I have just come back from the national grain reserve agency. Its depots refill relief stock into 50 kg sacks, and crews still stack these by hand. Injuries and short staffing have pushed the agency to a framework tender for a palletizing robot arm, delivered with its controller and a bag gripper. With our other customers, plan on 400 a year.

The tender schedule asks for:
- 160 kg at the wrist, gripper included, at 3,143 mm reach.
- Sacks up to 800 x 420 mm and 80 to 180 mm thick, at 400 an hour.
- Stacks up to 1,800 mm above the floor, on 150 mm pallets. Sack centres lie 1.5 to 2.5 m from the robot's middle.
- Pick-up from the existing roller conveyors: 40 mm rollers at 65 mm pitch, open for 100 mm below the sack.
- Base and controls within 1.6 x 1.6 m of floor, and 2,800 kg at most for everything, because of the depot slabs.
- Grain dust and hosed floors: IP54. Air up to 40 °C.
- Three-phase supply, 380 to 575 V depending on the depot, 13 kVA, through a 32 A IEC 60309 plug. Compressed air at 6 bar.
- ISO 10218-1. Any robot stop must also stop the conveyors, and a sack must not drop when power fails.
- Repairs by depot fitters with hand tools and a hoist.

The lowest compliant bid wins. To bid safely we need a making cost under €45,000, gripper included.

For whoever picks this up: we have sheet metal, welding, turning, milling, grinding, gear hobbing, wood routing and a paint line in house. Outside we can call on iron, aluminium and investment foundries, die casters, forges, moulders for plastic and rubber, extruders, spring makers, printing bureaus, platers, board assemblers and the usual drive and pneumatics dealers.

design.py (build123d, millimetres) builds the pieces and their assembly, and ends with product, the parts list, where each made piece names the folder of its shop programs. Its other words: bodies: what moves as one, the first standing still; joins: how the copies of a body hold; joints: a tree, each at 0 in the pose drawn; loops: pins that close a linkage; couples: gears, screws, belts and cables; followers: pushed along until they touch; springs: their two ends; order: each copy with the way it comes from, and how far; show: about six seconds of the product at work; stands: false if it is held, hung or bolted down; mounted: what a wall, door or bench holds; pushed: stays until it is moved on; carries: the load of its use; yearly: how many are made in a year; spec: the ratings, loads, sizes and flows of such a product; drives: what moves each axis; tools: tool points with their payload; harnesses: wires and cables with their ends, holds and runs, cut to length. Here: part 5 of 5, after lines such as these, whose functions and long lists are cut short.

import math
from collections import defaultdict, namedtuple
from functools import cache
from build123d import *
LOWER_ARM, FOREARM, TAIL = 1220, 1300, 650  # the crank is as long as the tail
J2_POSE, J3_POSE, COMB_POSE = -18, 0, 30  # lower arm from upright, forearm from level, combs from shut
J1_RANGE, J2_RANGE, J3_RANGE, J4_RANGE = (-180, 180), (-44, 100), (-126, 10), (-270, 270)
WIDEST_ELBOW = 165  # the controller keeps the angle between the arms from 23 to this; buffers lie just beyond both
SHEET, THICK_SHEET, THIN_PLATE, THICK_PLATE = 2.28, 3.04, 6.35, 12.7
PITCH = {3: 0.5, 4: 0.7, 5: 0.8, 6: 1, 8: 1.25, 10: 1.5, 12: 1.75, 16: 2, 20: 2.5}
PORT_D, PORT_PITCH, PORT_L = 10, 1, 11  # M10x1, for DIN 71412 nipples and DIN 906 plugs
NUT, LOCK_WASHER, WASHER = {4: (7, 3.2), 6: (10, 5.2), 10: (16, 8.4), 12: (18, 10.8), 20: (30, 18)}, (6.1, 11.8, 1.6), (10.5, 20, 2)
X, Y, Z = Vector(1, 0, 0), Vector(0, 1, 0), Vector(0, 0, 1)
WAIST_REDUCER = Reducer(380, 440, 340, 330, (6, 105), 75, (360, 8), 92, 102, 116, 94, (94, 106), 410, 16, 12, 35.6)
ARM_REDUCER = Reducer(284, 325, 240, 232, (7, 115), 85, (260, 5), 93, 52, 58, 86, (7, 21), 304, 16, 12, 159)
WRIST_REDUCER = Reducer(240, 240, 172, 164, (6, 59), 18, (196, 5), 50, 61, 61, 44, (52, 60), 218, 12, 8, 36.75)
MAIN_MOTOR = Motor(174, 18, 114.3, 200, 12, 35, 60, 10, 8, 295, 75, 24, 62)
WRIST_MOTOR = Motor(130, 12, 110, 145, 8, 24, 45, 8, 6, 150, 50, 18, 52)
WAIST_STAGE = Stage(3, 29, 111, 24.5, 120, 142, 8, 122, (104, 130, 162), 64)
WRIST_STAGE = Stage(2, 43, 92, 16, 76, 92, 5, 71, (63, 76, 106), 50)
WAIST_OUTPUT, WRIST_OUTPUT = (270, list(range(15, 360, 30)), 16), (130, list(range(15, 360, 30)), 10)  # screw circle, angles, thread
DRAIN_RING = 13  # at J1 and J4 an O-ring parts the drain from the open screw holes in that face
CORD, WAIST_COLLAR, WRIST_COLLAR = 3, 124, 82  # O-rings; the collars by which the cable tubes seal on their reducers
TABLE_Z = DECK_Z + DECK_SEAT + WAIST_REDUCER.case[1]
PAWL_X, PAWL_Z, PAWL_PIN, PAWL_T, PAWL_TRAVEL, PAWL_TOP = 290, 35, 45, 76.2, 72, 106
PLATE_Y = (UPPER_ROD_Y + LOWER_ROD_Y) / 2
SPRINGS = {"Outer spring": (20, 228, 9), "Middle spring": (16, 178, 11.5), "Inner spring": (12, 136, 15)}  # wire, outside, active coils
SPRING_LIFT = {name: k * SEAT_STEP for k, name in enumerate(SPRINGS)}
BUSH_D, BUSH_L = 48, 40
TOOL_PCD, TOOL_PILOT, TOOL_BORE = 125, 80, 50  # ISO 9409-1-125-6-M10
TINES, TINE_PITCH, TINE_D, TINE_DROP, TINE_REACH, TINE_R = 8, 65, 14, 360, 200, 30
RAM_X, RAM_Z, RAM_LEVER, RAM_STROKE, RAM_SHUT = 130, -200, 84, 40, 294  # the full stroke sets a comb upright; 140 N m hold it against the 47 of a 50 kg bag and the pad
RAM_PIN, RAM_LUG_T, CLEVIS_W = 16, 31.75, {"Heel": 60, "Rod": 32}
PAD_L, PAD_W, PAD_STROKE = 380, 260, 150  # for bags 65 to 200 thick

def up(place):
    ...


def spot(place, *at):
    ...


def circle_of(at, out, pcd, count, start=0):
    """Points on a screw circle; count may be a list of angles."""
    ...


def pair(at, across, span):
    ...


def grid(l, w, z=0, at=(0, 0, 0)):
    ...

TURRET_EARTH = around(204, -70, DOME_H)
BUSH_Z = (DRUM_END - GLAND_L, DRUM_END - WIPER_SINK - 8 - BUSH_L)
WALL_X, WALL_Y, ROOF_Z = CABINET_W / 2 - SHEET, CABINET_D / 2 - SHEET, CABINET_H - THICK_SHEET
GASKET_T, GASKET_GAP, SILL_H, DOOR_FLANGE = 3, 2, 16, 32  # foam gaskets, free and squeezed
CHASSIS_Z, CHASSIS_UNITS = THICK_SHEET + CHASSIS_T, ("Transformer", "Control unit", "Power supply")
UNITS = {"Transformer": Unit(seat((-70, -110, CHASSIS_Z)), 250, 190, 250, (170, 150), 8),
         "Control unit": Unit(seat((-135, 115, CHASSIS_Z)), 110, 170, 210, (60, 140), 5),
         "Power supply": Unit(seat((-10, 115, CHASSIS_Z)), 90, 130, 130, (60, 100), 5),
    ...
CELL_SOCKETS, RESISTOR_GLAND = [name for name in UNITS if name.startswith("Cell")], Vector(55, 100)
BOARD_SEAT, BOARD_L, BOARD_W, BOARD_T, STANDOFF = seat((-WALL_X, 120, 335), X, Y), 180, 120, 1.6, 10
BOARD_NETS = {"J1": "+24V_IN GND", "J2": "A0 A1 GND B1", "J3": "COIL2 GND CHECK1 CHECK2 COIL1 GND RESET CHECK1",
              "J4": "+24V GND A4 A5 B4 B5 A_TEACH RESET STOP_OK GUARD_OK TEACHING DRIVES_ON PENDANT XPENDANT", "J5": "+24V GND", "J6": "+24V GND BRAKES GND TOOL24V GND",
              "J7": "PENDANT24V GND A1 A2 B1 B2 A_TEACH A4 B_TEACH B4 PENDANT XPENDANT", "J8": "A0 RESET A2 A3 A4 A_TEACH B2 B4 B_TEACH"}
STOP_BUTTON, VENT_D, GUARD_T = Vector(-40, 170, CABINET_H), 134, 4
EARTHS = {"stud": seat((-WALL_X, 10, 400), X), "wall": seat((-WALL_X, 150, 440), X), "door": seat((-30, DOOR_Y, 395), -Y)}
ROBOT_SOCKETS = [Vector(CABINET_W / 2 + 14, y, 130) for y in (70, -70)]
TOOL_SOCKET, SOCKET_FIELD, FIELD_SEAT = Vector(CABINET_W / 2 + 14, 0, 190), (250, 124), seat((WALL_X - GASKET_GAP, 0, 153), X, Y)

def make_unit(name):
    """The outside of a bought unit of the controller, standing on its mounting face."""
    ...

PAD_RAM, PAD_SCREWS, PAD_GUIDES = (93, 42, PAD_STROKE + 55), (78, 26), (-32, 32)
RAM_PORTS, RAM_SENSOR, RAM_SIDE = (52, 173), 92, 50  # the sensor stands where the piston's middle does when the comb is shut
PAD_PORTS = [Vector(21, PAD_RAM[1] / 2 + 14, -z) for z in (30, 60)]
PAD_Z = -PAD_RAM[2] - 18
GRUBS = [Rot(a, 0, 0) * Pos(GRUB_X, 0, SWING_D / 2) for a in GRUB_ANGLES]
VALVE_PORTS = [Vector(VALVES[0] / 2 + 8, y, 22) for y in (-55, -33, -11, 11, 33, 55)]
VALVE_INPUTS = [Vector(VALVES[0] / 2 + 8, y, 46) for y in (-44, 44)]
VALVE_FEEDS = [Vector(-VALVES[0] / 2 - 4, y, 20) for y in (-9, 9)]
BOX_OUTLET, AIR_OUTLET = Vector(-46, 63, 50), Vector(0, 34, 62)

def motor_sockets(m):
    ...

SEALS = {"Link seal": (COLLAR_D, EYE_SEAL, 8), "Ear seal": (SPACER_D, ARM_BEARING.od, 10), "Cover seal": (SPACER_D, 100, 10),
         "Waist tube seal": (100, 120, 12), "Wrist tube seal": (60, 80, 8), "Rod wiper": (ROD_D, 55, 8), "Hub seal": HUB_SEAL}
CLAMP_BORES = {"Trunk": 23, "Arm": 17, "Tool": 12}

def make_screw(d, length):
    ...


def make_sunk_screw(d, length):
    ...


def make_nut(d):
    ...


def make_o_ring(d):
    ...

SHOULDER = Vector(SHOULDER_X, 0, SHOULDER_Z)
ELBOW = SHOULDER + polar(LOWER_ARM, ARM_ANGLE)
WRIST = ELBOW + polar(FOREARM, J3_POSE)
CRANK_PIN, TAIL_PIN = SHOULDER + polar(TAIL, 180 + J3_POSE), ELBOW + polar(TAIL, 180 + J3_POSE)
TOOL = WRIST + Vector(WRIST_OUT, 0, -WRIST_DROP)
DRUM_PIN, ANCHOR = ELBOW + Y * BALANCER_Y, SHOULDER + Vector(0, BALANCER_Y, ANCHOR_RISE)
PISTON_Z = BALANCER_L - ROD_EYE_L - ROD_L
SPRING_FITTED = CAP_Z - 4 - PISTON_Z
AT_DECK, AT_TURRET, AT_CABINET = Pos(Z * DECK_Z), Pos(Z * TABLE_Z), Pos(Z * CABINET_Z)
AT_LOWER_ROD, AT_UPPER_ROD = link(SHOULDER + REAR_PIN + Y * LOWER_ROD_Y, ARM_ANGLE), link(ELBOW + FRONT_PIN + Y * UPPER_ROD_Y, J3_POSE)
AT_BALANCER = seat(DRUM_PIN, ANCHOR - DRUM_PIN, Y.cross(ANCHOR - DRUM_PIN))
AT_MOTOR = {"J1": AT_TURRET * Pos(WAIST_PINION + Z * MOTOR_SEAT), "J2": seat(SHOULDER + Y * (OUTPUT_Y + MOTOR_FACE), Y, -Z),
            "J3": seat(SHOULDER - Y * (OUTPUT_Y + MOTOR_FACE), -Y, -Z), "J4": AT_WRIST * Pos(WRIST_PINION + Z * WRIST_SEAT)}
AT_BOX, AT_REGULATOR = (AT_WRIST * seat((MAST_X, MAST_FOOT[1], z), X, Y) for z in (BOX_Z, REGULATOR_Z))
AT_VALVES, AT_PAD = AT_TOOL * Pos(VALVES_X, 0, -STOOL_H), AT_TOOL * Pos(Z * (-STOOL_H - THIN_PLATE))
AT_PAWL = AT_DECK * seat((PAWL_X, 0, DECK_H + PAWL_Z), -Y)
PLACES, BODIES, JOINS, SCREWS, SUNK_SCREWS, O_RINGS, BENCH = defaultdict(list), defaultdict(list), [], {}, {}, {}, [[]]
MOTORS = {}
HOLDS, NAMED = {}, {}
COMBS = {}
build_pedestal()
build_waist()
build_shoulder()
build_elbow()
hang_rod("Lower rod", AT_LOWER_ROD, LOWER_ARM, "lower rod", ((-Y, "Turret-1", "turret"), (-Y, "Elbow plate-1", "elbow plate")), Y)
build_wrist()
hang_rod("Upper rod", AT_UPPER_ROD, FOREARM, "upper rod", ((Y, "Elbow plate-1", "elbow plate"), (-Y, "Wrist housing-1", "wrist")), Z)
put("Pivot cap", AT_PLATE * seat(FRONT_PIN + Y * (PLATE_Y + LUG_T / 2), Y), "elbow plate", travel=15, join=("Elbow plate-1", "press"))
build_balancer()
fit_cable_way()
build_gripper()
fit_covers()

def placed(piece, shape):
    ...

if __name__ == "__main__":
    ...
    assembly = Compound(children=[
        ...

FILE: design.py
        *placed("Braking resistor", make_unit("Braking resistor")),  # Braking resistor
        *placed("Bus socket", make_unit("Bus socket")),  # Bus socket
        *placed("O-ring 10", make_o_ring(DRAIN_RING)),  # O-ring 10
        *placed("O-ring 68", make_o_ring(71)),  # O-ring 68
        *placed("O-ring 109", make_o_ring(112)),  # O-ring 109
        *placed("O-ring 115", make_o_ring(118)),  # O-ring 115
        *placed("O-ring 119", make_o_ring(122)),  # O-ring 119
        *placed("O-ring 151", make_o_ring(154)),  # O-ring 151
        *placed("O-ring 199", make_o_ring(202)),  # O-ring 199
        *placed("O-ring 219", make_o_ring(222)),  # O-ring 219
        *placed("O-ring 263", make_o_ring(266)),  # O-ring 263
        *placed("O-ring 317", make_o_ring(320)),  # O-ring 317
        *placed("O-ring 363", make_o_ring(366)),  # O-ring 363
        *placed("Screw M3x6", make_screw(3, 6)),  # Screw M3x6
        *placed("Screw M3x12", make_screw(3, 12)),  # Screw M3x12
        *placed("Screw M4x12", make_screw(4, 12)),  # Screw M4x12
        *placed("Screw M4x16", make_screw(4, 16)),  # Screw M4x16
        *placed("Screw M5x12", make_screw(5, 12)),  # Screw M5x12
        *placed("Screw M5x16", make_screw(5, 16)),  # Screw M5x16
        *placed("Screw M5x20", make_screw(5, 20)),  # Screw M5x20
        *placed("Screw M6x10", make_screw(6, 10)),  # Screw M6x10
        *placed("Screw M6x12", make_screw(6, 12)),  # Screw M6x12
        *placed("Screw M6x16", make_screw(6, 16)),  # Screw M6x16
        *placed("Screw M6x20", make_screw(6, 20)),  # Screw M6x20
        *placed("Screw M6x50", make_screw(6, 50)),  # Screw M6x50
        *placed("Screw M8x16", make_screw(8, 16)),  # Screw M8x16
        *placed("Screw M8x20", make_screw(8, 20)),  # Screw M8x20
        *placed("Screw M8x25", make_screw(8, 25)),  # Screw M8x25
        *placed("Screw M8x30", make_screw(8, 30)),  # Screw M8x30
        *placed("Screw M8x40", make_screw(8, 40)),  # Screw M8x40
        *placed("Screw M8x60", make_screw(8, 60)),  # Screw M8x60
        *placed("Screw M8x100", make_screw(8, 100)),  # Screw M8x100
        *placed("Screw M10x20", make_screw(10, 20)),  # Screw M10x20
        *placed("Screw M10x25", make_screw(10, 25)),  # Screw M10x25
        *placed("Screw M10x30", make_screw(10, 30)),  # Screw M10x30
        *placed("Screw M12x16", make_screw(12, 16)),  # Screw M12x16
        *placed("Screw M12x35", make_screw(12, 35)),  # Screw M12x35
        *placed("Screw M12x50", make_screw(12, 50)),  # Screw M12x50
        *placed("Screw M12x60", make_screw(12, 60)),  # Screw M12x60
        *placed("Screw M16x45", make_screw(16, 45)),  # Screw M16x45
        *placed("Screw M16x55", make_screw(16, 55)),  # Screw M16x55
        *placed("Screw M16x60", make_screw(16, 60)),  # Screw M16x60
        *placed("Screw M16x80", make_screw(16, 80)),  # Screw M16x80
        *placed("Screw M16x120", make_screw(16, 120)),  # Screw M16x120
        *placed("Screw M20x50", make_screw(20, 50)),  # Screw M20x50
        *placed("Screw M20x60", make_screw(20, 60)),  # Screw M20x60
        *placed("Screw M20x65", make_screw(20, 65)),  # Screw M20x65
        *placed("Sunk screw M5x20", make_sunk_screw(5, 20)),  # Sunk screw M5x20
        *placed("Sunk screw M8x20", make_sunk_screw(8, 20)),  # Sunk screw M8x20
        *placed("Sunk screw M16x40", make_sunk_screw(16, 40)),  # Sunk screw M16x40
        *placed("Nut M4", make_nut(4)),  # Nut M4
        *placed("Nut M6", make_nut(6)),  # Nut M6
        *placed("Nut M10", make_nut(10)),  # Nut M10
        *placed("Nut M12", make_nut(12)),  # Nut M12
        *placed("Nut M20", make_nut(20)),  # Nut M20
    ])

# ================================================================ what each piece is
YELLOW, CHARCOAL, SLATE, BLACK, RED = "#f5c800 paint", "#2c2d31 paint", "#3b4250 paint", "#161616 paint", "#c8201c paint"
IRON, LIGHT_ALLOY, MILD, C45, TOUGH = "ductile iron", "aluminium A356", "mild steel S235", "steel C45", "alloy steel 42CrMo4"
PIECES = {}


def made(material, finish, *names):
    PIECES.update({name: {"folder": name.lower().replace(" ", "_"), "material": material, "finish": finish} for name in names})


def bought(piece, sold_as, grams, finish="steel", material="steel", threads=(), **more):
    PIECES[piece] = {"bought": sold_as, "grams": grams, "finish": finish, "material": material, **({"threads": list(threads)} if threads else {}), **more}


def threads(d, points, length, male=False, way=Z, pitch=0):
    return [{"male": male, "d": d, "pitch": pitch or PITCH.get(d, 1.5), "from": Vector(p), "to": Vector(p) + way * length} for p in points]


made(IRON, YELLOW, "Turret", "Lower arm", "Crank", "Forearm", "Rear link", "Upper rod", "Lower rod", "Motor flange", "Balancer eye")
made(IRON, CHARCOAL, "Leg", "Deck", "Stop housing")
made(LIGHT_ALLOY, YELLOW, "Elbow plate", "Elbow hood", "Wrist housing")
made(MILD, SLATE, "Floor plate")
made(MILD, YELLOW, "Drum", "Drum head", "Drum ring", "Drum cap", "Rod cover", "Groove strip", "Column cover", "Cable tray", "Service bracket")
made(MILD, CHARCOAL, "Switch wall", "Socket wall", "Cabinet floor", "Cabinet roof", "Cabinet rail", "Cabinet door", "Door hood", "Door sill")
made(MILD, RED, "Mount plate", "Gripper web", "Gripper deck", "End beam", "Ram lug", "Swing shaft", "Swing arm", "Comb bar", "Bag pad")
made(MILD, "zinc steel", "Stop pawl", "Crush tube", "Chassis")
made(C45, YELLOW, "Pin washer")
made(TOUGH, "blackened steel", "Stud pin", "Fork pin", "Stub shaft", "Elbow shaft", "Trunnion", "Hub pin", "Pawl pin")
made(C45, "blackened steel", "Cone spacer", "Plate cone spacer", "Eye spacer", "Fork sleeve", "Shaft washer", "Wrist shaft washer", "Pivot cap", "Shaft retainer", "Ear spacer",
     "Tail pin ring", "Shaft end plate", "Plate spacer", "Wrist cap", "Elbow cover", "Piston", "Rod guide", "Spring guide", "Waist tube", "Wrist tube", "Tool flange", "Centring ring")
made(TOUGH, "steel", "Waist gear", "Wrist gear", "Waist pinion", "Wrist pinion")
made(C45, "chrome", "Balancer rod")
made("spring steel", "blackened steel", *SPRINGS)
made("phosphor bronze", "bronze", "Rod bush")
made("stainless steel 304", "stainless steel", "Tine")
made("FR4", "green", "Stop board")

PIECES.update({name: {"bought": f"ISO4762 M{d}x{length}", "finish": "blackened steel"} for name, (d, length) in SCREWS.items()})
PIECES.update({name: {"bought": f"ISO10642 M{d}x{length}", "finish": "blackened steel"} for name, (d, length) in SUNK_SCREWS.items()})
PIECES.update({f"Nut M{d}": {"bought": f"ISO4032 M{d}"} for d in NUT})
PIECES.update({name: {"bought": f"ORING {d - CORD}x{CORD}", "material": "rubber NBR"} for name, d in O_RINGS.items()})
PIECES.update({"Rod stud": {"bought": "ROD M20x60"}, "Dowel": {"bought": "ISO2338 10x20"}, "Set screw": {"bought": "ISO4026 M6x6"}, "Pin clip": {"bought": "DIN6799 12"},
               "Washer": {"bought": "ISO7089 M10"}, "Clinch nut": {"bought": "CLINCH M5"}, "Hub dowel": {"bought": "ISO2338 20x40"}})
ORIGIN = [(0, 0, 0)]
for name, (d, od, w) in SEALS.items():
    bought(name, f"{'wiper' if 'wiper' in name else 'shaft seal DIN 3760 A'} {d}x{od}x{w}", round((od * od - d * d) * w / 1000), "black rubber", "rubber NBR")
for size, number, cup, cone in (("Link", 32008, 90, 185), ("Arm", 32014, 270, 580)):
    bought(f"{size} bearing cup", f"taper roller bearing {number} X", cup)
    bought(f"{size} bearing cone", f"taper roller bearing {number} X", cone)
bought("Hub bearing outer", "cylindrical roller bearing NU 2210", 430)
bought("Hub bearing inner", "cylindrical roller bearing NU 2210", 140)
for size, d in CLAMP_BORES.items():
    bought(f"{size} clamp", f"cable clamp DIN 3015 with rubber insert, {d} mm", 40, "black plastic", "PA6")
for size, m, grams, sold_as in (("Main", MAIN_MOTOR, 34000, "AC servo motor 400 V 5.5 kW, 40 N m and 18 A at stall, 115 N m and 52 A for 3 s, 4000 rpm at most, 24 V brake, absolute encoder, shaft seal"),
                                ("Wrist", WRIST_MOTOR, 9000, "AC servo motor 400 V 2.5 kW, 12 N m and 6.5 A at stall, 32 N m and 18 A for 3 s, 4000 rpm at most, 24 V brake, absolute encoder, shaft seal")):
    for part, share, finish, material in (("housing", 0.17, BLACK, "aluminium"), ("stator", 0.42, "copper", "steel"), ("rotor", 0.26, "steel", "steel"), ("brake", 0.1, "steel", "steel"),
                                          ("bearing", 0.012, "steel", "steel"), ("encoder", 0.016, "black plastic", "aluminium"), ("cap", 0.01, "#c8201c plastic", "PBT-GF30"),
                                          ("seal", 0.0005, "black rubber", "rubber NBR")):
        bought(f"{size} motor {part}", sold_as, round(share * grams), finish, material, threads(m.tap, [Z * -m.reach], 25) if part == "rotor" else ())
for size, r, stage, output, sold_as, grams in (
        ("Waist", WAIST_REDUCER, WAIST_STAGE, WAIST_OUTPUT, "cycloidal reducer, hollow, size 320C", (26000, 1350, 6000, 1200, 33000, 3300, 120)),
        ("Arm", ARM_REDUCER, None, None, "cycloidal reducer, size 500, 159 to 1", (19500, 900, 3050, 1150, 13500, 800, 60)),
        ("Wrist", WRIST_REDUCER, WRIST_STAGE, WRIST_OUTPUT, "cycloidal reducer, hollow, size 100C", (8900, 330, 750, 160, 4000, 880, 12))):
    for part, weight in zip(("case", "bearing", "disc", "crank"), grams):
        bought(f"{size} reducer {part}", sold_as, weight, "steel" if part != "case" else YELLOW if size == "Wrist" else BLACK)
    bought(f"{size} reducer carrier", sold_as, grams[4], threads=threads(output[2], circle_of((0, 0, 0), Z, *output[:2]), 0.33 * r.length) if stage else ())
    bought(f"{size} reducer input" if stage else "Input gear", sold_as, grams[5],
           threads=threads(stage.screw, circle_of(Z * stage.seat, Z, stage.pcd, 8), r.gears[1] + 1 - stage.seat) if stage else ())
    bought(f"{size} reducer seal", sold_as, grams[6], "black rubber", "rubber NBR")
for name, sold_as, grams, finish, material in (("Transformer", "three-phase autotransformer 380-575 V to 400 V 13 kVA, with fused 230 V tap", 45000, "dark grey paint", "steel"),
                                               ("Servo amplifier", "four-axis servo amplifier 400 V, 20 A an axis without end and 60 A for 3 s, with braking chopper, brake outputs, tool I/O on its own 24 V input, and IP65 sockets", 17000, "aluminium", "aluminium"),
                                               ("Control unit", "robot control unit 24 V 30 W, with two permit contacts, a reset contact, six isolated inputs, four outputs and an Ethernet fieldbus port", 3000, "#f5c800 plastic", "PC-ABS"),
                                               ("Power supply", "power supply 230 V to 24 V 10 A", 1200, "aluminium", "aluminium"),
                                               ("Contactor-1", "contactor, three poles 400 V 32 A, coil 24 V 5 W, with NC mirror contact and linked NO contact", 550, "grey plastic", "PA6"),
                                               ("Main switch", "main switch and circuit breaker, three poles 690 V 20 A, curve D, with IP65 handle and panel seal", 700, "black plastic", "PA6"),
                                               ("Battery box", "encoder battery box with four D cells, 6 V", 700, "black plastic", "ABS"),
                                               ("Fan", "fan 140x51 24 V 15 W, 370 m3/h in free air, 160 Pa at most", 600, "black plastic", "PBT-GF30"),
                                               ("Cell socket-1", "panel socket M23, 12 poles, IP67, with flange seal, lead and coded insert", 90, "zinc steel", "brass"),
                                               ("Bus socket", "panel socket M12, D-coded, IP67, with flange seal and Ethernet lead", 50, "zinc steel", "brass"),
                                               ("Braking resistor", "braking resistor 15 ohm 2.5 kW, IP54, in a slotted guard, with thermal switch and sealed gland", 10000, "dark grey paint", "steel"),
                                               ("Air inlet", "air shut-off valve, 10 bar, with coupling plug and 8 mm push-in port", 300, "aluminium", "aluminium"),
                                               ("Mains inlet", "angled panel inlet IEC 60309 690 V 32 A 3P+E, IP67, with flange seal and the earth pin placed for the depot's voltage", 380, "dark grey plastic", "PA6")):
    bought(name.partition("-")[0], sold_as, grams, finish, material, threads(UNITS[name].thread, grid(*UNITS[name].screws), 14))
bought("Stop button", "emergency stop head, 40 mm, for a 22 mm hole", 40, "red plastic", "PA6", threads(22, ORIGIN, -16, True))
bought("Stop contacts", "emergency stop contact block, two NC, 24 V 3 A", 50, "black plastic", "PA6", threads(22, [Z * -THICK_SHEET], -14))
bought("Fan guard", "fan guard 140", 60, "black plastic", "PA6")
for name, kind, grams, mat, finish, material in (("Fan filter", "louvred metal", 1850, 19, "dark grey paint", "aluminium"),  # it stands beside the hot braking resistor
                                                 ("Hood filter", "louvred", 280, 9, "dark grey plastic", "ABS V0"),
                                                 ("Door filter-1", "louvred", 110, 4, "dark grey plastic", "ABS V0")):
    piece, sold_as = name.partition("-")[0], f"{kind} cabinet filter {UNITS[name].l}, IP54, with foamed seal, snap-off front and G3 mat"
    bought(piece, sold_as, grams, finish, material, threads(4, grid(*UNITS[name].screws), 14))
    bought(f"{piece} mat", sold_as, mat, "black plastic", "foam")
bought("Door gasket", f"self-adhesive sealing tape of closed-cell EPDM foam, {SILL_H}x{GASKET_T}", 13, "black rubber", "foam")
bought("Socket gasket", f"self-adhesive sealing tape of closed-cell EPDM foam, 10x{GASKET_T}", 3, "black rubber", "foam")
bought("Sunk screw M16x40", "countersunk socket screw ISO 10642 M16x40, class 10.9", 68, "blackened steel", threads=threads(16, [Z * -8.8], -31.2, True))
bought("Bearing shim", "shim ring 100x110x0.5", 6)
bought("Standoff", "hexagon standoff M3x10", 2, "brass", "brass", threads(3, ORIGIN, STANDOFF))
bought("Anchor stud", "chemical anchor M20, the part above the floor", 150, "zinc steel", threads=threads(20, ORIGIN, 60, True))
bought("Eye bolt", "eye bolt DIN 580 M20, 1200 kg", 420, "blackened steel", threads=threads(20, ORIGIN, -30, True))
bought("Grease nipple", "grease nipple M10x1, DIN 71412 A", 6, "zinc steel", threads=threads(PORT_D, ORIGIN, -5.5, True, pitch=PORT_PITCH))
bought("Grease plug", "screw plug DIN 906 M10x1, with sealant", 4, "blackened steel", threads=threads(PORT_D, ORIGIN, -8, True, pitch=PORT_PITCH))
bought("Buffer", "rubber buffer 44x25 with M10 stud", 70, "black rubber", "rubber NR", threads(10, ORIGIN, -14, True))
bought("Junction box", "tool I/O box 24 V, IP65, with M12 sockets", 650, "#b9bcbd plastic", "PC", threads(5, pair((0, 0, 0), X, 44), 11))
bought("Air regulator", "air regulator with gauge and check valve, 10 bar, push-in ports", 450, "aluminium", "aluminium", threads(5, pair((0, 0, 0), X, 44), 11))
bought("Valve island", "valve island 24 V 3 W, three 5/2 valves with two coils each, which stay as set without power, two sensor inputs", 900, "#b9bcbd plastic", "aluminium")
bought("Ram barrel", "air cylinder ISO 15552 63x40 with clevises and sensor", 2000, "aluminium", "aluminium")
bought("Ram rod", "air cylinder ISO 15552 63x40 with clevises and sensor", 900, "chrome")
bought("Pad cylinder", "guided air cylinder 25x150", 1900, "aluminium", "aluminium", threads(6, grid(*PAD_SCREWS), -13))
bought("Pad slide", "guided air cylinder 25x150", 1100, "chrome", threads=threads(6, grid(*PAD_SCREWS, PAD_Z), 12))
bought("Pillow block", "pillow block UCP204", 570, "dark grey paint", "cast iron")
bought("Pillow insert", "pillow block UCP204", 90, threads=[t for grub in GRUBS for t in threads(6, [grub.position], 4.1, way=up(grub))])
bought("Tine pin", "spring pin ISO 8752 4x30", 3, "blackened steel", "spring steel")
for end, width in CLEVIS_W.items():
    bought(f"{end} pin", f"clevis pin {RAM_PIN}x{width + 5} with groove", 2 * width, "zinc steel")
bought("Lock washer", "spring lock washer M6, DIN 127 B", 1, "zinc steel", "spring steel")

# ================================================================ cables and hoses
# 380 to 575 V 3~, 20 A at most: mains inlet, main switch, transformer. 400 V 3~, 20 A: two contactors in series, servo amplifier. PE: inlet, earth screw, transformer, amplifier, motors.
# 230 V, 1.2 A: the transformer's tap feeds the power supply.
# 24 V, 6.6 A: power supply, 8 A fuse on the stop board; from there, in 1 mm2, control unit, amplifier logic, fan, contactor coils and brakes.
# The thin lines have their own fuses there: 1 A for the tool, 1 A for the pendant, 0.5 A for the stop chain.
# 5 V, 0.3 A an encoder, and 6 V from the battery box, which keeps their counts: through the amplifier.
# J1 and J3 (18 A, brake 0.8 A, encoder): the amplifier's right socket, right trunk. J2 (18 A) and J4 (6.5 A, brake 0.5 A): left socket, left trunk.
# Every motor phase is screened from amplifier to motor, and so are the encoders' and the tool's lines; each screen is clamped all round in the metal plugs at both its ends.
# Valves and the two cylinder sensors: the amplifier's tool socket, left trunk, junction box, tool lines. Air, 6 bar: inlet, left trunk, regulator, tool lines.
# Braking, 750 V and 11 A r.m.s.: the amplifier's chopper feeds the resistor on the cabinet's back, whose thermal switch trips the amplifier.
# The line: bag, pallet and conveyor signals pass between the control unit and the fourth cell socket, on the line's own 24 V, or by the fieldbus socket.
# The third cell socket hands out a free contact of each contactor, so that any stop of the robot stops the conveyors on two channels.
# Stop chain, channels A and B: 0 cabinet button 1 pendant button 2 the cell's buttons 3 mode key with gate, or with the pendant's enabling switch, 4 control unit 5 relay.
# Either channel drops a contactor and the brakes' supply, and they stay off until the reset button, in series with both contactors' mirror contacts, is pressed and let go.
# The pendant, and the fence with its gate, stop buttons, mode key and reset button, belong to the cell and plug into the first two cell sockets; without them nothing starts.
# Door and turret have their own earth wires.
# Twist falls on the stretch along each axis: 350 degrees a metre at J1, 230 at the elbow (clamped at mid travel) and up to 1080 at J4. So the 4 mm2 phases are single
# screened cores, no cable is over 5.5 across, and all bear 365; brake and earth cores lie loose, as do the tool lines through J4, which bear 3400. All in the trunks is rated 600 V.
HARNESSES = []


def socket(on, by, place, at, out, **more):
    """A socket at a point of a placed copy; out, row and exit are given in that place."""
    turn = lambda way: spot(place, way) - place.position if isinstance(way, Vector) else way
    return {"on": on, "by": by, "at": spot(place, at), **{key: turn(way) for key, way in {"out": out, **more}.items()}}


def lead(name, a, b, way, after=None, **content):
    """A harness from one end to one other."""
    HARNESSES.append({"name": name, **({"after": after} if after else {}), "ends": {"a": a, "b": b}, **content,
                      "runs": [{"via": ["a", *way, "b"], **({"cover": "ties"} if len(content.get("wires", ())) > 1 else {})}]})


def cable(kind, d, a, b, nets=(), first=1):
    """nets: name, colour and amps of each core; first: its first pin at end a."""
    cores = [[name, str(first + k), str(k + 1), colour, amps] for k, (name, colour, amps) in enumerate(nets)]
    return {"kind": kind, "d": d, "from": a, "to": b, **({"cores": cores} if cores else {})}


def motor_ends(axis, exit_way=None, **more):
    m, (_, _, housing, cap) = WRIST_MOTOR if axis == "J4" else MAIN_MOTOR, MOTORS[axis]
    more = {"row": Z, "keyed": f"coded insert and label {axis}", **({"exit": exit_way} if exit_way else {}), **more}
    return {f"{axis} power": socket(housing, "M17 6" if axis == "J4" else "M23 6", AT_MOTOR[axis], motor_sockets(m)[0], X, **more),
            f"{axis} encoder": socket(cap, "M12 8", AT_MOTOR[axis], motor_sockets(m)[1], X, **more)}


def loose(size, a, b, nets, first=1, far=1):
    """Single cores that share a sleeve; first and far: their first pins at the two ends."""
    return [[name, f"{a}.{first + k}", f"{b}.{far + k}", f"{own[0] if own else size} mm2 flex {colour}", amps] for k, (name, colour, amps, *own) in enumerate(nets)]


def motor_wires(axis, first):
    size, brake = (1, 0.5) if axis == "J4" else (4, 0.8)
    return loose(size, "amplifier", f"{axis} power", [(f"{axis}_BRAKE", "600 V white", brake, 0.75), (f"{axis}_BRAKE0", "600 V blue", brake, 0.75), ("PE", "600 V green-yellow", 0)], first + 3, 4)


def phase_cables(axis, first):
    phases = [(f"{axis}_{name}", colour, 6.5 if axis == "J4" else 18) for name, colour in zip("UVW", ("brown", "black", "grey"))]
    whole = cable("3x1 screened torsion robot cable 600 V", 5.5, "amplifier", f"{axis} power", phases, first)
    return [whole] if axis == "J4" else [{**whole, "kind": "1x4 screened torsion robot cable 600 V", "cores": [core]} for core in whole["cores"]]


def encoder_cable(axis, first):
    signals = (("5V", "red 0.34 mm2", 0.3), ("0V", "blue 0.34 mm2", 0.3), ("DATA", "green", 0.02), ("XDATA", "yellow", 0.02), ("6V", "white", 0.01), ("6V0", "brown", 0.01))
    return cable("6x0.14 screened twisted-pair torsion robot cable 600 V", 5.5, "amplifier", f"{axis} encoder", [(f"{axis}_{name}", *rest) for name, *rest in signals], first)


def trunk_plug(k):
    return socket("Servo amplifier-1", "heavy-duty", AT_CABINET, ROBOT_SOCKETS[k], X, row=Y, exit=Z, amps=40, mm2=6, keyed="coding pins")


def holds(*names):
    return {name: HOLDS[name] for name in names}


def sleeved(*via, colour="grey"):
    return {"via": via, "cover": f"{colour} sleeve"}


COILS = [f"{valve}_{way}" for valve in ("NEAR", "FAR", "PAD") for way in ("IN", "OUT")]  # each valve has one coil for either way
TOOL_NETS = [("TOOL24V", "brown", 0.4), ("TOOL0V", "blue", 0.4), *((coil, colour, 0.1) for coil, colour in zip(COILS, ("white", "green", "yellow", "black", "red", "violet"))),
             ("NEAR_SHUT", "grey", 0.02), ("FAR_SHUT", "pink", 0.02)]
THREADED = {"fitted_in_place": True}  # the crimped contacts pass the hollow shafts, and the housing goes on after
GROOVE = {f"groove {k + 1}": {"by": "tape", "on": "Lower rod-1", "at": spot(AT_LOWER_ROD, x, 2, 0), "along": HOLDS["rod 1"]["along"]} for k, x in enumerate((400, 820))}
HARNESSES += [
    {"name": "Right trunk", "after": "Elbow hood-1", "holds": holds("right base", "right turret"),
     "ends": {"amplifier": trunk_plug(1), **motor_ends("J1"), **motor_ends("J3", -Y), "earth": socket("Turret-1", "ring M6", AT_TURRET, TURRET_EARTH, -Y, row=Z)},
     "runs": [sleeved("amplifier", 300, "right base", colour="black"),
              sleeved("right base", 1170, (205, -75, 700), (20, -120, 830), (-10, -50, 990), (-8, -14, 1150), (-12, -8, 1270), (4, -50, 1352), "right turret", colour="black"),
              sleeved("right turret", 420, (70, -270, 1420), (130, -215, 1550), "J1 power", colour="black"), ["right turret", 545, (75, -295, 1440), (125, -225, 1625), "J1 encoder"],
              sleeved("right turret", 575, (140, -390, 1400), "J3 power", colour="black"), ["right turret", 645, (130, -440, 1410), "J3 encoder"],
              ["right turret", 195, (30, -225, 1345), (55, -255, 1328), "earth"]],
     "wires": [["PE", "amplifier.25", "earth.1", "4 mm2 flex 600 V green-yellow", 0], *motor_wires("J1", 1), *motor_wires("J3", 13)],
     "cables": [*phase_cables("J1", 1), encoder_cable("J1", 7), *phase_cables("J3", 13), encoder_cable("J3", 19)]},
    {"name": "Left trunk", "after": "Elbow hood-1",
     "holds": {**holds("left base", "left turret", "tray", "column 1", "column 2", "rod 1", "rod 2", "hood", "forearm 1", "forearm 2", "wrist"), **GROOVE,
               "breakout": {"at": WRIST + Vector(275, 42, 45), "along": (1, 0, 0.3), "body": "wrist"}},
     "ends": {"amplifier": trunk_plug(0), **motor_ends("J2", Y), **motor_ends("J4", Y, **THREADED),
              "tool": socket("Servo amplifier-1", "M12 12", AT_CABINET, TOOL_SOCKET, X, row=Y, exit=Z),
              "air": socket("Air inlet-1", "fitting", AT_CABINET * UNITS["Air inlet"].seat, (0, 42, 20), Y),
              "box": socket("Junction box-1", "M12 12", AT_BOX, Z * -12, -Z, row=X, keyed="label and lead length", **THREADED),
              "regulator": socket("Air regulator-1", "fitting", AT_REGULATOR, Z * -14, -Z)},
     "runs": [sleeved("amplifier", 300, "left base", colour="black"), ["air", 300, (245, 20, 350), (238, 56, 400), "left base"], ["tool", 270, (268, 45, 400), "left base"],
              sleeved("left base", 1170, (205, 75, 700), (20, 120, 830), (-10, 50, 990), (8, 14, 1150), (12, 8, 1270), (28, 48, 1352), "left turret", colour="black"),
              sleeved("left turret", 530, (200, 380, 1410), "J2 power", colour="black"), ["left turret", 605, (190, 430, 1420), "J2 encoder"],
              sleeved("left turret", 215, (110, 230, 1352), "tray"), sleeved("tray", 172, (-70, 303, 1368), "column 1"), sleeved("column 1", 152, "column 2"),
              sleeved("column 2", 595, (-170, 380, 1850), "rod 1"), sleeved("rod 1", 194, "groove 1", 421, "groove 2", 194, "rod 2"),
              sleeved("rod 2", 815, ELBOW + Vector(-500, 335, 320), ELBOW + Vector(-390, 335, 420), ELBOW + Vector(-245, 320, 300), "hood"),
              sleeved("hood", 1000, *(ELBOW + Vector(p) for p in ((-48, 308, 57), (0, 245, 0), (-5, 60, -8), (16, -6, 26), (48, -20, 74), (130, -22, 124), (300, 0, 128))), "forearm 1"),
              sleeved("forearm 1", 625, "forearm 2"), sleeved("forearm 2", 395, WRIST - Z * 22, "wrist"), sleeved("wrist", 170, "breakout"),
              sleeved("breakout", 240, WRIST + Vector(368, -20, 88), "J4 power"), ["breakout", 275, WRIST + Vector(345, 5, 118), "J4 encoder"],
              sleeved("breakout", 165, "box"), ["breakout", 225, WRIST + Vector(375, 20, 110), "regulator"]],
     "wires": [*motor_wires("J2", 1), *motor_wires("J4", 13)],
     "cables": [*phase_cables("J2", 1), encoder_cable("J2", 7), *phase_cables("J4", 13), encoder_cable("J4", 19),
                cable("10x0.25 screened torsion robot cable 600 V", 5.5, "tool", "box", TOOL_NETS), cable("PU hose 8x6 grey", 8, "air", "regulator")]},
    {"name": "Tool lines", "holds": holds("mast", "gripper"),
     "ends": {"box": socket("Junction box-1", "M12 12", AT_BOX, BOX_OUTLET, Y, row=X), "regulator": socket("Air regulator-1", "fitting", AT_REGULATOR, AIR_OUTLET, Y),
              "valves": socket("Valve island-1", "M12 12", AT_VALVES, VALVE_FEEDS[0], -X, row=Y), "feed": socket("Valve island-1", "fitting", AT_VALVES, VALVE_FEEDS[1], -X)},
     "runs": [sleeved("box", 190, WRIST + Vector(512, -50, 205), "mast"), ["regulator", 165, WRIST + Vector(510, -15, 228), "mast"],
              {"via": ["mast", 800, WRIST + Vector(290, 0, 255), WRIST + Vector(205, 5, 170), WRIST + Vector(245, 0, 30), TOOL + Vector(-8, 0, 20), TOOL + Vector(20, 0, -62), "gripper"], "cover": "spiral"},
              sleeved("gripper", 66, "valves"), ["gripper", 106, "feed"]],
     "wires": loose(0.14, "box", "valves", TOOL_NETS), "cables": [cable("PU hose 6x4 grey", 6, "regulator", "feed")]}]

# from the valve island, round the front beam, to the cylinders
RAMS = [ram for _, ram in COMBS.values()]
for name, outlet, k, z, length, way in (("Near hose A", 1, 0, RAM_PORTS[0], 295, [(335, -33, -140)]), ("Near hose B", 0, 0, RAM_PORTS[1], 325, [(335, -85, -150)]),
                                      ("Far hose A", 2, 1, RAM_PORTS[0], 625, [(340, 0, -150), (250, 70, -215), (130, 95, -225), (0, 46, -215)]),
                                      ("Far hose B", 3, 1, RAM_PORTS[1], 610, [(340, 22, -150), (200, 110, -232)])):
    lead(name, socket("Valve island-1", "fitting", AT_VALVES, VALVE_PORTS[outlet], X), socket(f"Ram barrel-{k + 1}", "fitting", RAMS[k], (RAM_SIDE, 0, z), X),
         [length, *(TOOL + Vector(p) for p in way)], cables=[cable("PU hose 6x4 grey", 6, "a", "b")])
for name, outlet, k, length, way in (("Pad hose A", 5, 0, 465, [(325, 75, -125), (245, 105, -170), (70, 105, -140)]), ("Pad hose B", 4, 1, 455, [(328, 45, -128), (245, 85, -178), (70, 90, -168)])):
    lead(name, socket("Valve island-1", "fitting", AT_VALVES, VALVE_PORTS[outlet], X), socket("Pad cylinder-1", "fitting", AT_PAD, PAD_PORTS[k], Y),
         [length, *(TOOL + Vector(p) for p in way)], cables=[cable("PU hose 6x4 grey", 6, "a", "b")])
for k, (name, length, way) in enumerate((("NEAR", 355, [(370, -58, -130)]), ("FAR", 630, [(372, 50, -130), (200, 90, -205)]))):
    lead(f"{name.title()} sensor", socket("Valve island-1", "M8 3", AT_VALVES, VALVE_INPUTS[k], X, row=Y, keyed="label and lead length"),
         socket(f"Ram barrel-{k + 1}", "mould", RAMS[k], (RAM_SIDE, 0, RAM_SENSOR), X), [length, *(TOOL + Vector(p) for p in way)],
         cables=[cable("3x0.14 robot cable", 3, "a", "b", [*TOOL_NETS[:2], (f"{name}_SHUT", "black", 0.02)])])

# in the cabinet
def terminal(on, at, out, row, by="ferrule", **more):
    return socket(on, by, AT_CABINET, at, out, row=row, **({"pitch": 12} if by == "ferrule" else {}), **more)


def header(ref):
    return {"board": "Stop board-1", "ref": ref, "keyed": "coding keys"}


def wires(nets, size, amps, colours, b="b", first=1):
    return [[net, f"a.{first + k}", f"{b}.{k + 1}", f"{size} mm2 flex {colour}", amps] for k, (net, colour) in enumerate(zip(nets.split(), colours))]


def inside(name, a, b, length, *way, **content):
    lead(name, a, b, [length, *(spot(AT_CABINET, p) for p in way)], "Battery box-1", **content)


def roof_lead(name, by="mould"):
    unit = UNITS[name]
    return terminal(name if name in CELL_SOCKETS else f"{name}-1", spot(unit.seat, Z * unit.h), -Z, X, by)


def earth_ring(name, out):
    return terminal(NAMED[name], spot(EARTHS[name], Z * NUT[6][1]), out, up(EARTHS[name]), "ring M6")


PHASES, DC, GREEN_YELLOW = ("600 V brown", "600 V black", "600 V grey"), ("blue", "white") * 7, ["green-yellow"]
CORE_TOP, CONTROL_TOP, SUPPLY_TOP = (CHASSIS_Z + UNITS[name].h for name in CHASSIS_UNITS)
for k, (name, a, b, way) in enumerate((
        ("Mains", terminal("Mains inlet-1", (-130, -5, 475), -Z, X), terminal("Main switch-1", (-185, -90, 440), Z, Y), (150, (-135, -25, 440), (-160, -65, 475))),
        ("Transformer feed", terminal("Main switch-1", (-185, -90, 340), -Z, Y), terminal("Transformer-1", (-170, -100, CORE_TOP), Z, Y), (77,)),
        ("Drive supply", terminal("Transformer-1", (-10, -135, CORE_TOP), Z, X), terminal("Contactor-1", (-10, -160, 345), -Z, X), (82,)),
        ("Contactor link", terminal("Contactor-1", (-10, -160, 435), Z, X), terminal("Contactor-2", (110, -160, 435), Z, X), (165, (50, -160, 480))),
        ("Amplifier feed", terminal("Contactor-2", (110, -160, 345), -Z, X), terminal("Servo amplifier-1", (110, -160, 295), Z, X), (42,)))):
    inside(name, a, b, *way, wires=wires(" ".join(f"{k + 1}L{phase}" for phase in (1, 2, 3)), 4, 18, PHASES))
HARNESSES.append({"name": "Earth", "after": "Battery box-1",
                  "ends": {"inlet": terminal("Mains inlet-1", (-140, 25, 475), -Z, X), "stud": earth_ring("stud", Z), "core": terminal("Transformer-1", (-130, -82, CORE_TOP), Z, X),
                           "amplifier": terminal("Servo amplifier-1", (125, -90, 295), Z, X)},
                  "runs": [["stud", 120, spot(AT_CABINET, -195, 15, 445), spot(AT_CABINET, -165, 22, 440), "inlet"], ["inlet", 248, "core"],
                           ["core", 325, spot(AT_CABINET, 0, -85, 340), "amplifier"]],
                  "wires": [["PE", a, b, "4 mm2 flex green-yellow", 0] for a, b in (("inlet.1", "stud.1"), ("inlet.2", "core.1"), ("core.2", "amplifier.1"))]})
inside("Door earth", earth_ring("wall", -Z), earth_ring("door", -X), 290, (-170, 160, 390), (-110, 190, 370), wires=wires("PE", 4, 0, GREEN_YELLOW))
CORE_COLOURS = "brown blue white green yellow grey pink red black violet orange turquoise".split()
for k, (name, ref, d, way) in enumerate((("Pendant", "J7", 7.9, (325, (-20, 125, 375))), ("Fence", "J8", 7.1, (325, (-20, 82, 375))))):
    nets = [(net, colour, 0.4 if net in ("PENDANT24V", "GND") else 0.02) for net, colour in zip(BOARD_NETS[ref].split(), CORE_COLOURS)]
    inside(name, header(ref), roof_lead(f"Cell socket-{k + 1}"), *way,
           cables=[cable(f"{len(nets)}x0.25 screened twisted-pair cable", d, "a", "b", nets)])
inside("Control supply", terminal("Transformer-1", (-40, -70, CORE_TOP - 28), Y, X), terminal("Power supply-1", (-10, 65, SUPPLY_TOP), Z, X), 190, (-25, 20, 223),
       wires=wires("230V N PE", 2.5, 1.2, ("600 V brown", "600 V blue", "green-yellow")))
inside("24 V", header("J1"), terminal("Power supply-1", (-10, 160, SUPPLY_TOP), Z, Y), 290, (-70, 185, 280), wires=wires(BOARD_NETS["J1"], 1.5, 6.6, DC))
inside("Stop button", header("J2"), terminal("Stop contacts-1", STOP_BUTTON - Z * (THICK_SHEET + 45), -Z, X), 200, (-90, 182, 385), wires=wires(BOARD_NETS["J2"], 0.5, 0.05, DC))
inside("Control unit", header("J4"), terminal("Control unit-1", (-115, 145, CONTROL_TOP), Z, Y, "pluggable 3.81 14"), 120, (-135, 145, 280),
       wires=wires(BOARD_NETS["J4"], 1, 1.3, DC)[:2] + wires(BOARD_NETS["J4"], 0.5, 0.02, DC)[2:])
inside("Fan", header("J5"), terminal("Fan-1", (-73, -176.7, 462), Y, Z, "lead"), 365, (-110, 20, 320), (-85, -80, 430), wires=wires(BOARD_NETS["J5"], 1, 0.65, DC))
inside("Amplifier logic", header("J6"), terminal("Servo amplifier-1", (130, 60, 295), Z, Y, "pluggable 5.08 6"), 365, (-40, 75, 305), (90, 62, 345),
       wires=wires(BOARD_NETS["J6"], 1, 3, DC))
inside("Battery", terminal("Battery box-1", (200, 150, 335), -Z, Y, "lead"), terminal("Servo amplifier-1", (190, 150, 295), Z, Y, "JST XH 2"), 40,
       wires=wires("6V 6V0", 0.25, 0.01, ("red", "black")))
inside("Servo link", terminal("Control unit-1", (-80, 45, CONTROL_TOP - 26), X, Y, "LC"), terminal("Servo amplifier-1", (82.7, 100, 278), -X, Y, "LC"), 155,
       cables=[cable("fibre", 2, "a", "b")])
inside("Braking resistor", terminal("Braking resistor-1", spot(UNITS["Braking resistor"].seat, RESISTOR_GLAND - Z * 10), Y, X, "lead"), terminal("Servo amplifier-1", (160, -165, 295), Z, X), 85,
       wires=wires("DUMP+ DUMP- PE", 2.5, 11, (*PHASES[:2], *GREEN_YELLOW)) + wires("DUMP+ DUMP- PE HOT HOT0", 0.75, 0.02, ["600 V white"] * 5)[3:])
LINE_NETS = "LINE24V LINE0V BAG_READY PALLET_1 PALLET_2 START HOLD SPARE BAG_TAKEN FULL_1 FULL_2 RUNNING".split()
inside("Process I/O", terminal("Control unit-1", (-80, 188, CONTROL_TOP - 32), X, Z, "pluggable 3.81 12"), roof_lead("Cell socket-4"), 370, (35, 192, 250),
       cables=[cable("12x0.25 screened cable", 7.1, "a", "b", [(net, colour, 0.4 if "LINE" in net else 0.1) for net, colour in zip(LINE_NETS, CORE_COLOURS)])])
inside("Fieldbus", terminal("Control unit-1", (-80, 122, CONTROL_TOP - 32), X, Y, "RJ45"), roof_lead("Bus socket"), 375, (30, 126, 235), (72, 130, 335), cables=[cable("Cat6", 5.5, "a", "b")])
HARNESSES.append({"name": "Line stop", "after": "Battery box-1",
                  "ends": {"a": roof_lead("Cell socket-3", "lead"), **{f"k{k + 1}": terminal(f"Contactor-{k + 1}", (x, 95 - WALL_Y, 424), Y, X) for k, x in enumerate((-10, 110))}},
                  "runs": [["a", 130, "k1"], ["a", 115, "k2"]],
                  "wires": [*wires("LINE_A1 LINE_A2", 0.75, 1, ["orange"] * 2, "k1"), *wires("LINE_B1 LINE_B2", 0.75, 1, ["orange"] * 2, "k2", 3)]})
HARNESSES.append({"name": "Contactor coils", "after": "Battery box-1", "holds": {"fork": {"at": spot(AT_CABINET, 20, -40, 390), "along": (0.6, -0.8, 0)}},
                  "ends": {"a": header("J3"), **{f"k{k + 1}": terminal(f"Contactor-{k + 1}", (x, 95 - WALL_Y, 400), Y, X) for k, x in enumerate((-10, 110))}},
                  "runs": [{"via": ["a", 260, spot(AT_CABINET, -70, 45, 380), "fork"], "cover": "ties"}, ["fork", 100, "k1"], ["fork", 140, "k2"]],
                  "wires": [*wires("COIL2 GND CHECK1 CHECK2", 1, 0.2, DC, "k2"), *wires("COIL1 GND RESET CHECK1", 1, 0.2, DC, "k1", 5)]})


# ================================================================ how it moves
def hinge(name, on, moves, at, axis=Y, **more):
    return {"name": name, "type": "hinge", "on": on, "moves": moves, "at": at, "axis": axis, **more}


def slide(name, on, moves, at, axis, **more):
    return {**hinge(name, on, moves, at, axis, **more), "type": "slide"}


def plain(item):
    """Vectors and tuples as lists."""
    if isinstance(item, dict):
        return {key: plain(value) for key, value in item.items()}
    return [plain(value) for value in item] if isinstance(item, (list, tuple, Vector)) else round(item, 5) if isinstance(item, float) else item


# J1 has hard stops, J2 and J3 only rubber buffers, 2 degrees past both ends of their ranges; the buffers lie 15 short of the levelling rods' dead centres.
# They can't stop an overrun at full speed and load: until end stops replace them, the controller's limits alone prevent it. J4 is limited by the controller alone.
JOINTS = [hinge("J1", "base", "turret", Z * TABLE_Z, Z, range=J1_RANGE),
          hinge("J2", "turret", "lower arm", SHOULDER, range=[a - J2_POSE for a in J2_RANGE], after={"J3": WIDEST_ELBOW - 90 - J2_RANGE[1] - J3_POSE}),
          hinge("J3", "turret", "crank", SHOULDER, -Y, range=[a - J3_POSE for a in J3_RANGE], after={"J2": 65 - J2_POSE}),
          hinge("elbow", "lower arm", "forearm", ELBOW),
          hinge("crank pin", "crank", "rear link", CRANK_PIN),
          hinge("plate pivot", "forearm", "elbow plate", ELBOW + Y * PLATE_Y),
          hinge("lower rod pin", "turret", "lower rod", AT_LOWER_ROD.position),
          hinge("wrist pivot", "forearm", "wrist", WRIST),
          hinge("upper rod pin", "elbow plate", "upper rod", AT_UPPER_ROD.position),
          hinge("J4", "wrist", "tool", TOOL, Z, range=J4_RANGE),
          hinge("trunnion", "lower arm", "drum", DRUM_PIN),
          slide("balancer stroke", "drum", "balancer rod", spot(AT_BALANCER, 0, 0, BUSH_Z[1] + BUSH_L / 2), up(AT_BALANCER)),
          slide("pawl", "base", "pawl", AT_PAWL.position, Y, range=(-PAWL_TRAVEL, PAWL_TRAVEL)),
          hinge("J1 gear", "turret", "J1 gear", Z * TABLE_Z, Z),
          hinge("J4 gear", "wrist", "J4 gear", TOOL, Z),
          *(hinge(f"{axis} rotor", "wrist" if axis == "J4" else "turret", f"{axis} rotor", place.position, up(place)) for axis, place in AT_MOTOR.items()),
          slide("pad", "tool", "pad", AT_PAD.position, -Z, range=(0, PAD_STROKE))]
LOOPS = [{"between": ("rear link", "forearm"), "at": TAIL_PIN, "axis": Y},
         {"between": ("lower rod", "elbow plate"), "at": spot(AT_LOWER_ROD, LOWER_ARM, 0, 0), "axis": Y},
         {"between": ("upper rod", "wrist"), "at": spot(AT_UPPER_ROD, FOREARM, 0, 0), "axis": Y},
         {"between": ("balancer rod", "turret"), "at": ANCHOR, "axis": Y}]
for name, (swing, ram) in COMBS.items():
    JOINTS += [hinge(f"{name} comb", "tool", f"{name} comb", swing.position, X), hinge(f"{name} heel", "tool", f"{name} barrel", ram.position, X),
               slide(f"{name} ram", f"{name} barrel", f"{name} ram", ram.position, up(ram), range=(-RAM_STROKE, 0))]
    LOOPS.append({"between": (f"{name} ram", f"{name} comb"), "at": spot(ram, 0, 0, RAM_SHUT + RAM_STROKE), "axis": X})

COUPLES = [{"follows": f"{axis} rotor", "drive": axis, "ratio": ARM_REDUCER.ratio, "between": (f"Input gear-{k + 1}", f"Arm reducer crank-{3 * k + 1}"), "unit": True}
           for k, axis in enumerate(("J2", "J3"))]
for axis, size, ratio, stage in (("J1", "Waist", -WAIST_REDUCER.ratio, WAIST_STAGE), ("J4", "Wrist", WRIST_REDUCER.ratio, WRIST_STAGE)):
    COUPLES += [{"follows": f"{axis} gear", "drive": axis, "ratio": ratio, "between": (f"{size} reducer input-1", f"{size} reducer crank-1"), "unit": True},
                {"follows": f"{axis} rotor", "drive": f"{axis} gear", "ratio": -stage.wheel / stage.pinion, "between": (f"{size} pinion-1", f"{size} gear-1")}]

# Rated: the lesser of the reducer's rating and the motor's torque times the ratio at 80%. The balancer takes up to 3900 N m off J2.
# Peak: the reducers' limits for starting and stopping. They ask 32, 43, 43 and 15 A, within what motors and amplifier give for 3 s.
# At full reach J1's bearing carries 14.5 kN m of the 20.6 that it may; the controller limits the lift to keep it so, and only a stop at peak torque uses 31 of its momentary 39.
DRIVES = [*({"joint": axis, "by": MOTORS[axis][:2], "rated": rated, "peak": peak, "speed": speed, "brake": True}
            for axis, rated, peak, speed in (("J1", 3136, 7840, 130), ("J2", 4900, 12250, 130), ("J3", 4900, 12250, 135), ("J4", 750, 1750, 300))),
          *({"joint": f"{name} ram", "by": (f"Ram barrel-{k + 1}", f"Ram rod-{k + 1}"), "rated": 1680, "peak": 1870, "speed": 200} for k, name in enumerate(COMBS)),
          {"joint": "pad", "by": ("Pad cylinder-1", "Pad slide-1"), "rated": 225, "peak": 295, "speed": 300}]

OPEN, SHUT = {"near ram": 0, "far ram": 0, "pad": 0}, {"near ram": -RAM_STROKE, "far ram": -RAM_STROKE, "pad": 80}
SHOW = [{"move": {"J2": 58, "J3": -62}, "seconds": 1.2}, {"move": SHUT, "seconds": 0.5}, {"move": {"J2": 25, "J3": -18}, "seconds": 0.8},
        {"move": {"J1": -110, "J2": 50, "J4": 200}, "seconds": 1.3}, {"move": {"J2": 88, "J3": -55}, "seconds": 0.8}, {"move": OPEN, "seconds": 0.5},
        {"move": {"J1": 0, "J2": 0, "J3": 0, "J4": 0}, "seconds": 1.4}]

product = plain({
    "name": "Four-axis palletizing robot with bag gripper",
    "yearly": 400,
    "pieces": PIECES,
    "bodies": BODIES,
    "joins": JOINS,
    "joints": JOINTS,
    "loops": LOOPS,
    "couples": COUPLES,
    "followers": [{"joint": "pawl", "between": ("Stop pawl-1", "Turret-1"), "pushed": True}],
    "springs": [{"copy": f"{name}-1", "from": ("balancer rod", spot(AT_BALANCER, 0, 0, PISTON_Z + lift)), "to": ("drum", spot(AT_BALANCER, 0, 0, PISTON_Z + SPRING_FITTED - lift))}
                for name, lift in SPRING_LIFT.items()],
    "drives": DRIVES,
    "tools": [{"on": "Tool flange-1", "at": TOOL, "payload_kg": 160}],  # gripper and bag together
    "carries": [{"on": [f"Tine-{k + 1}" for k in range(2 * TINES)], "newtons": 490}],  # a 50 kg bag
    "harnesses": HARNESSES,
    "order": BENCH[0],
    "show": SHOW,
    "stands": False,
    "mounted": [f"Anchor stud-{k + 1}" for k in range(len(PLACES["Anchor stud"]))] + ["Floor plate-1", "Floor plate-2"],
    # Arm and cabinet are sealed to IP54.
    "spec": {"grams": 2510000, "volts": 400, "watts": 13000, "ip": 54, "mates": [("Tool flange-1", f"PCD {TOOL_PCD}")]},
})
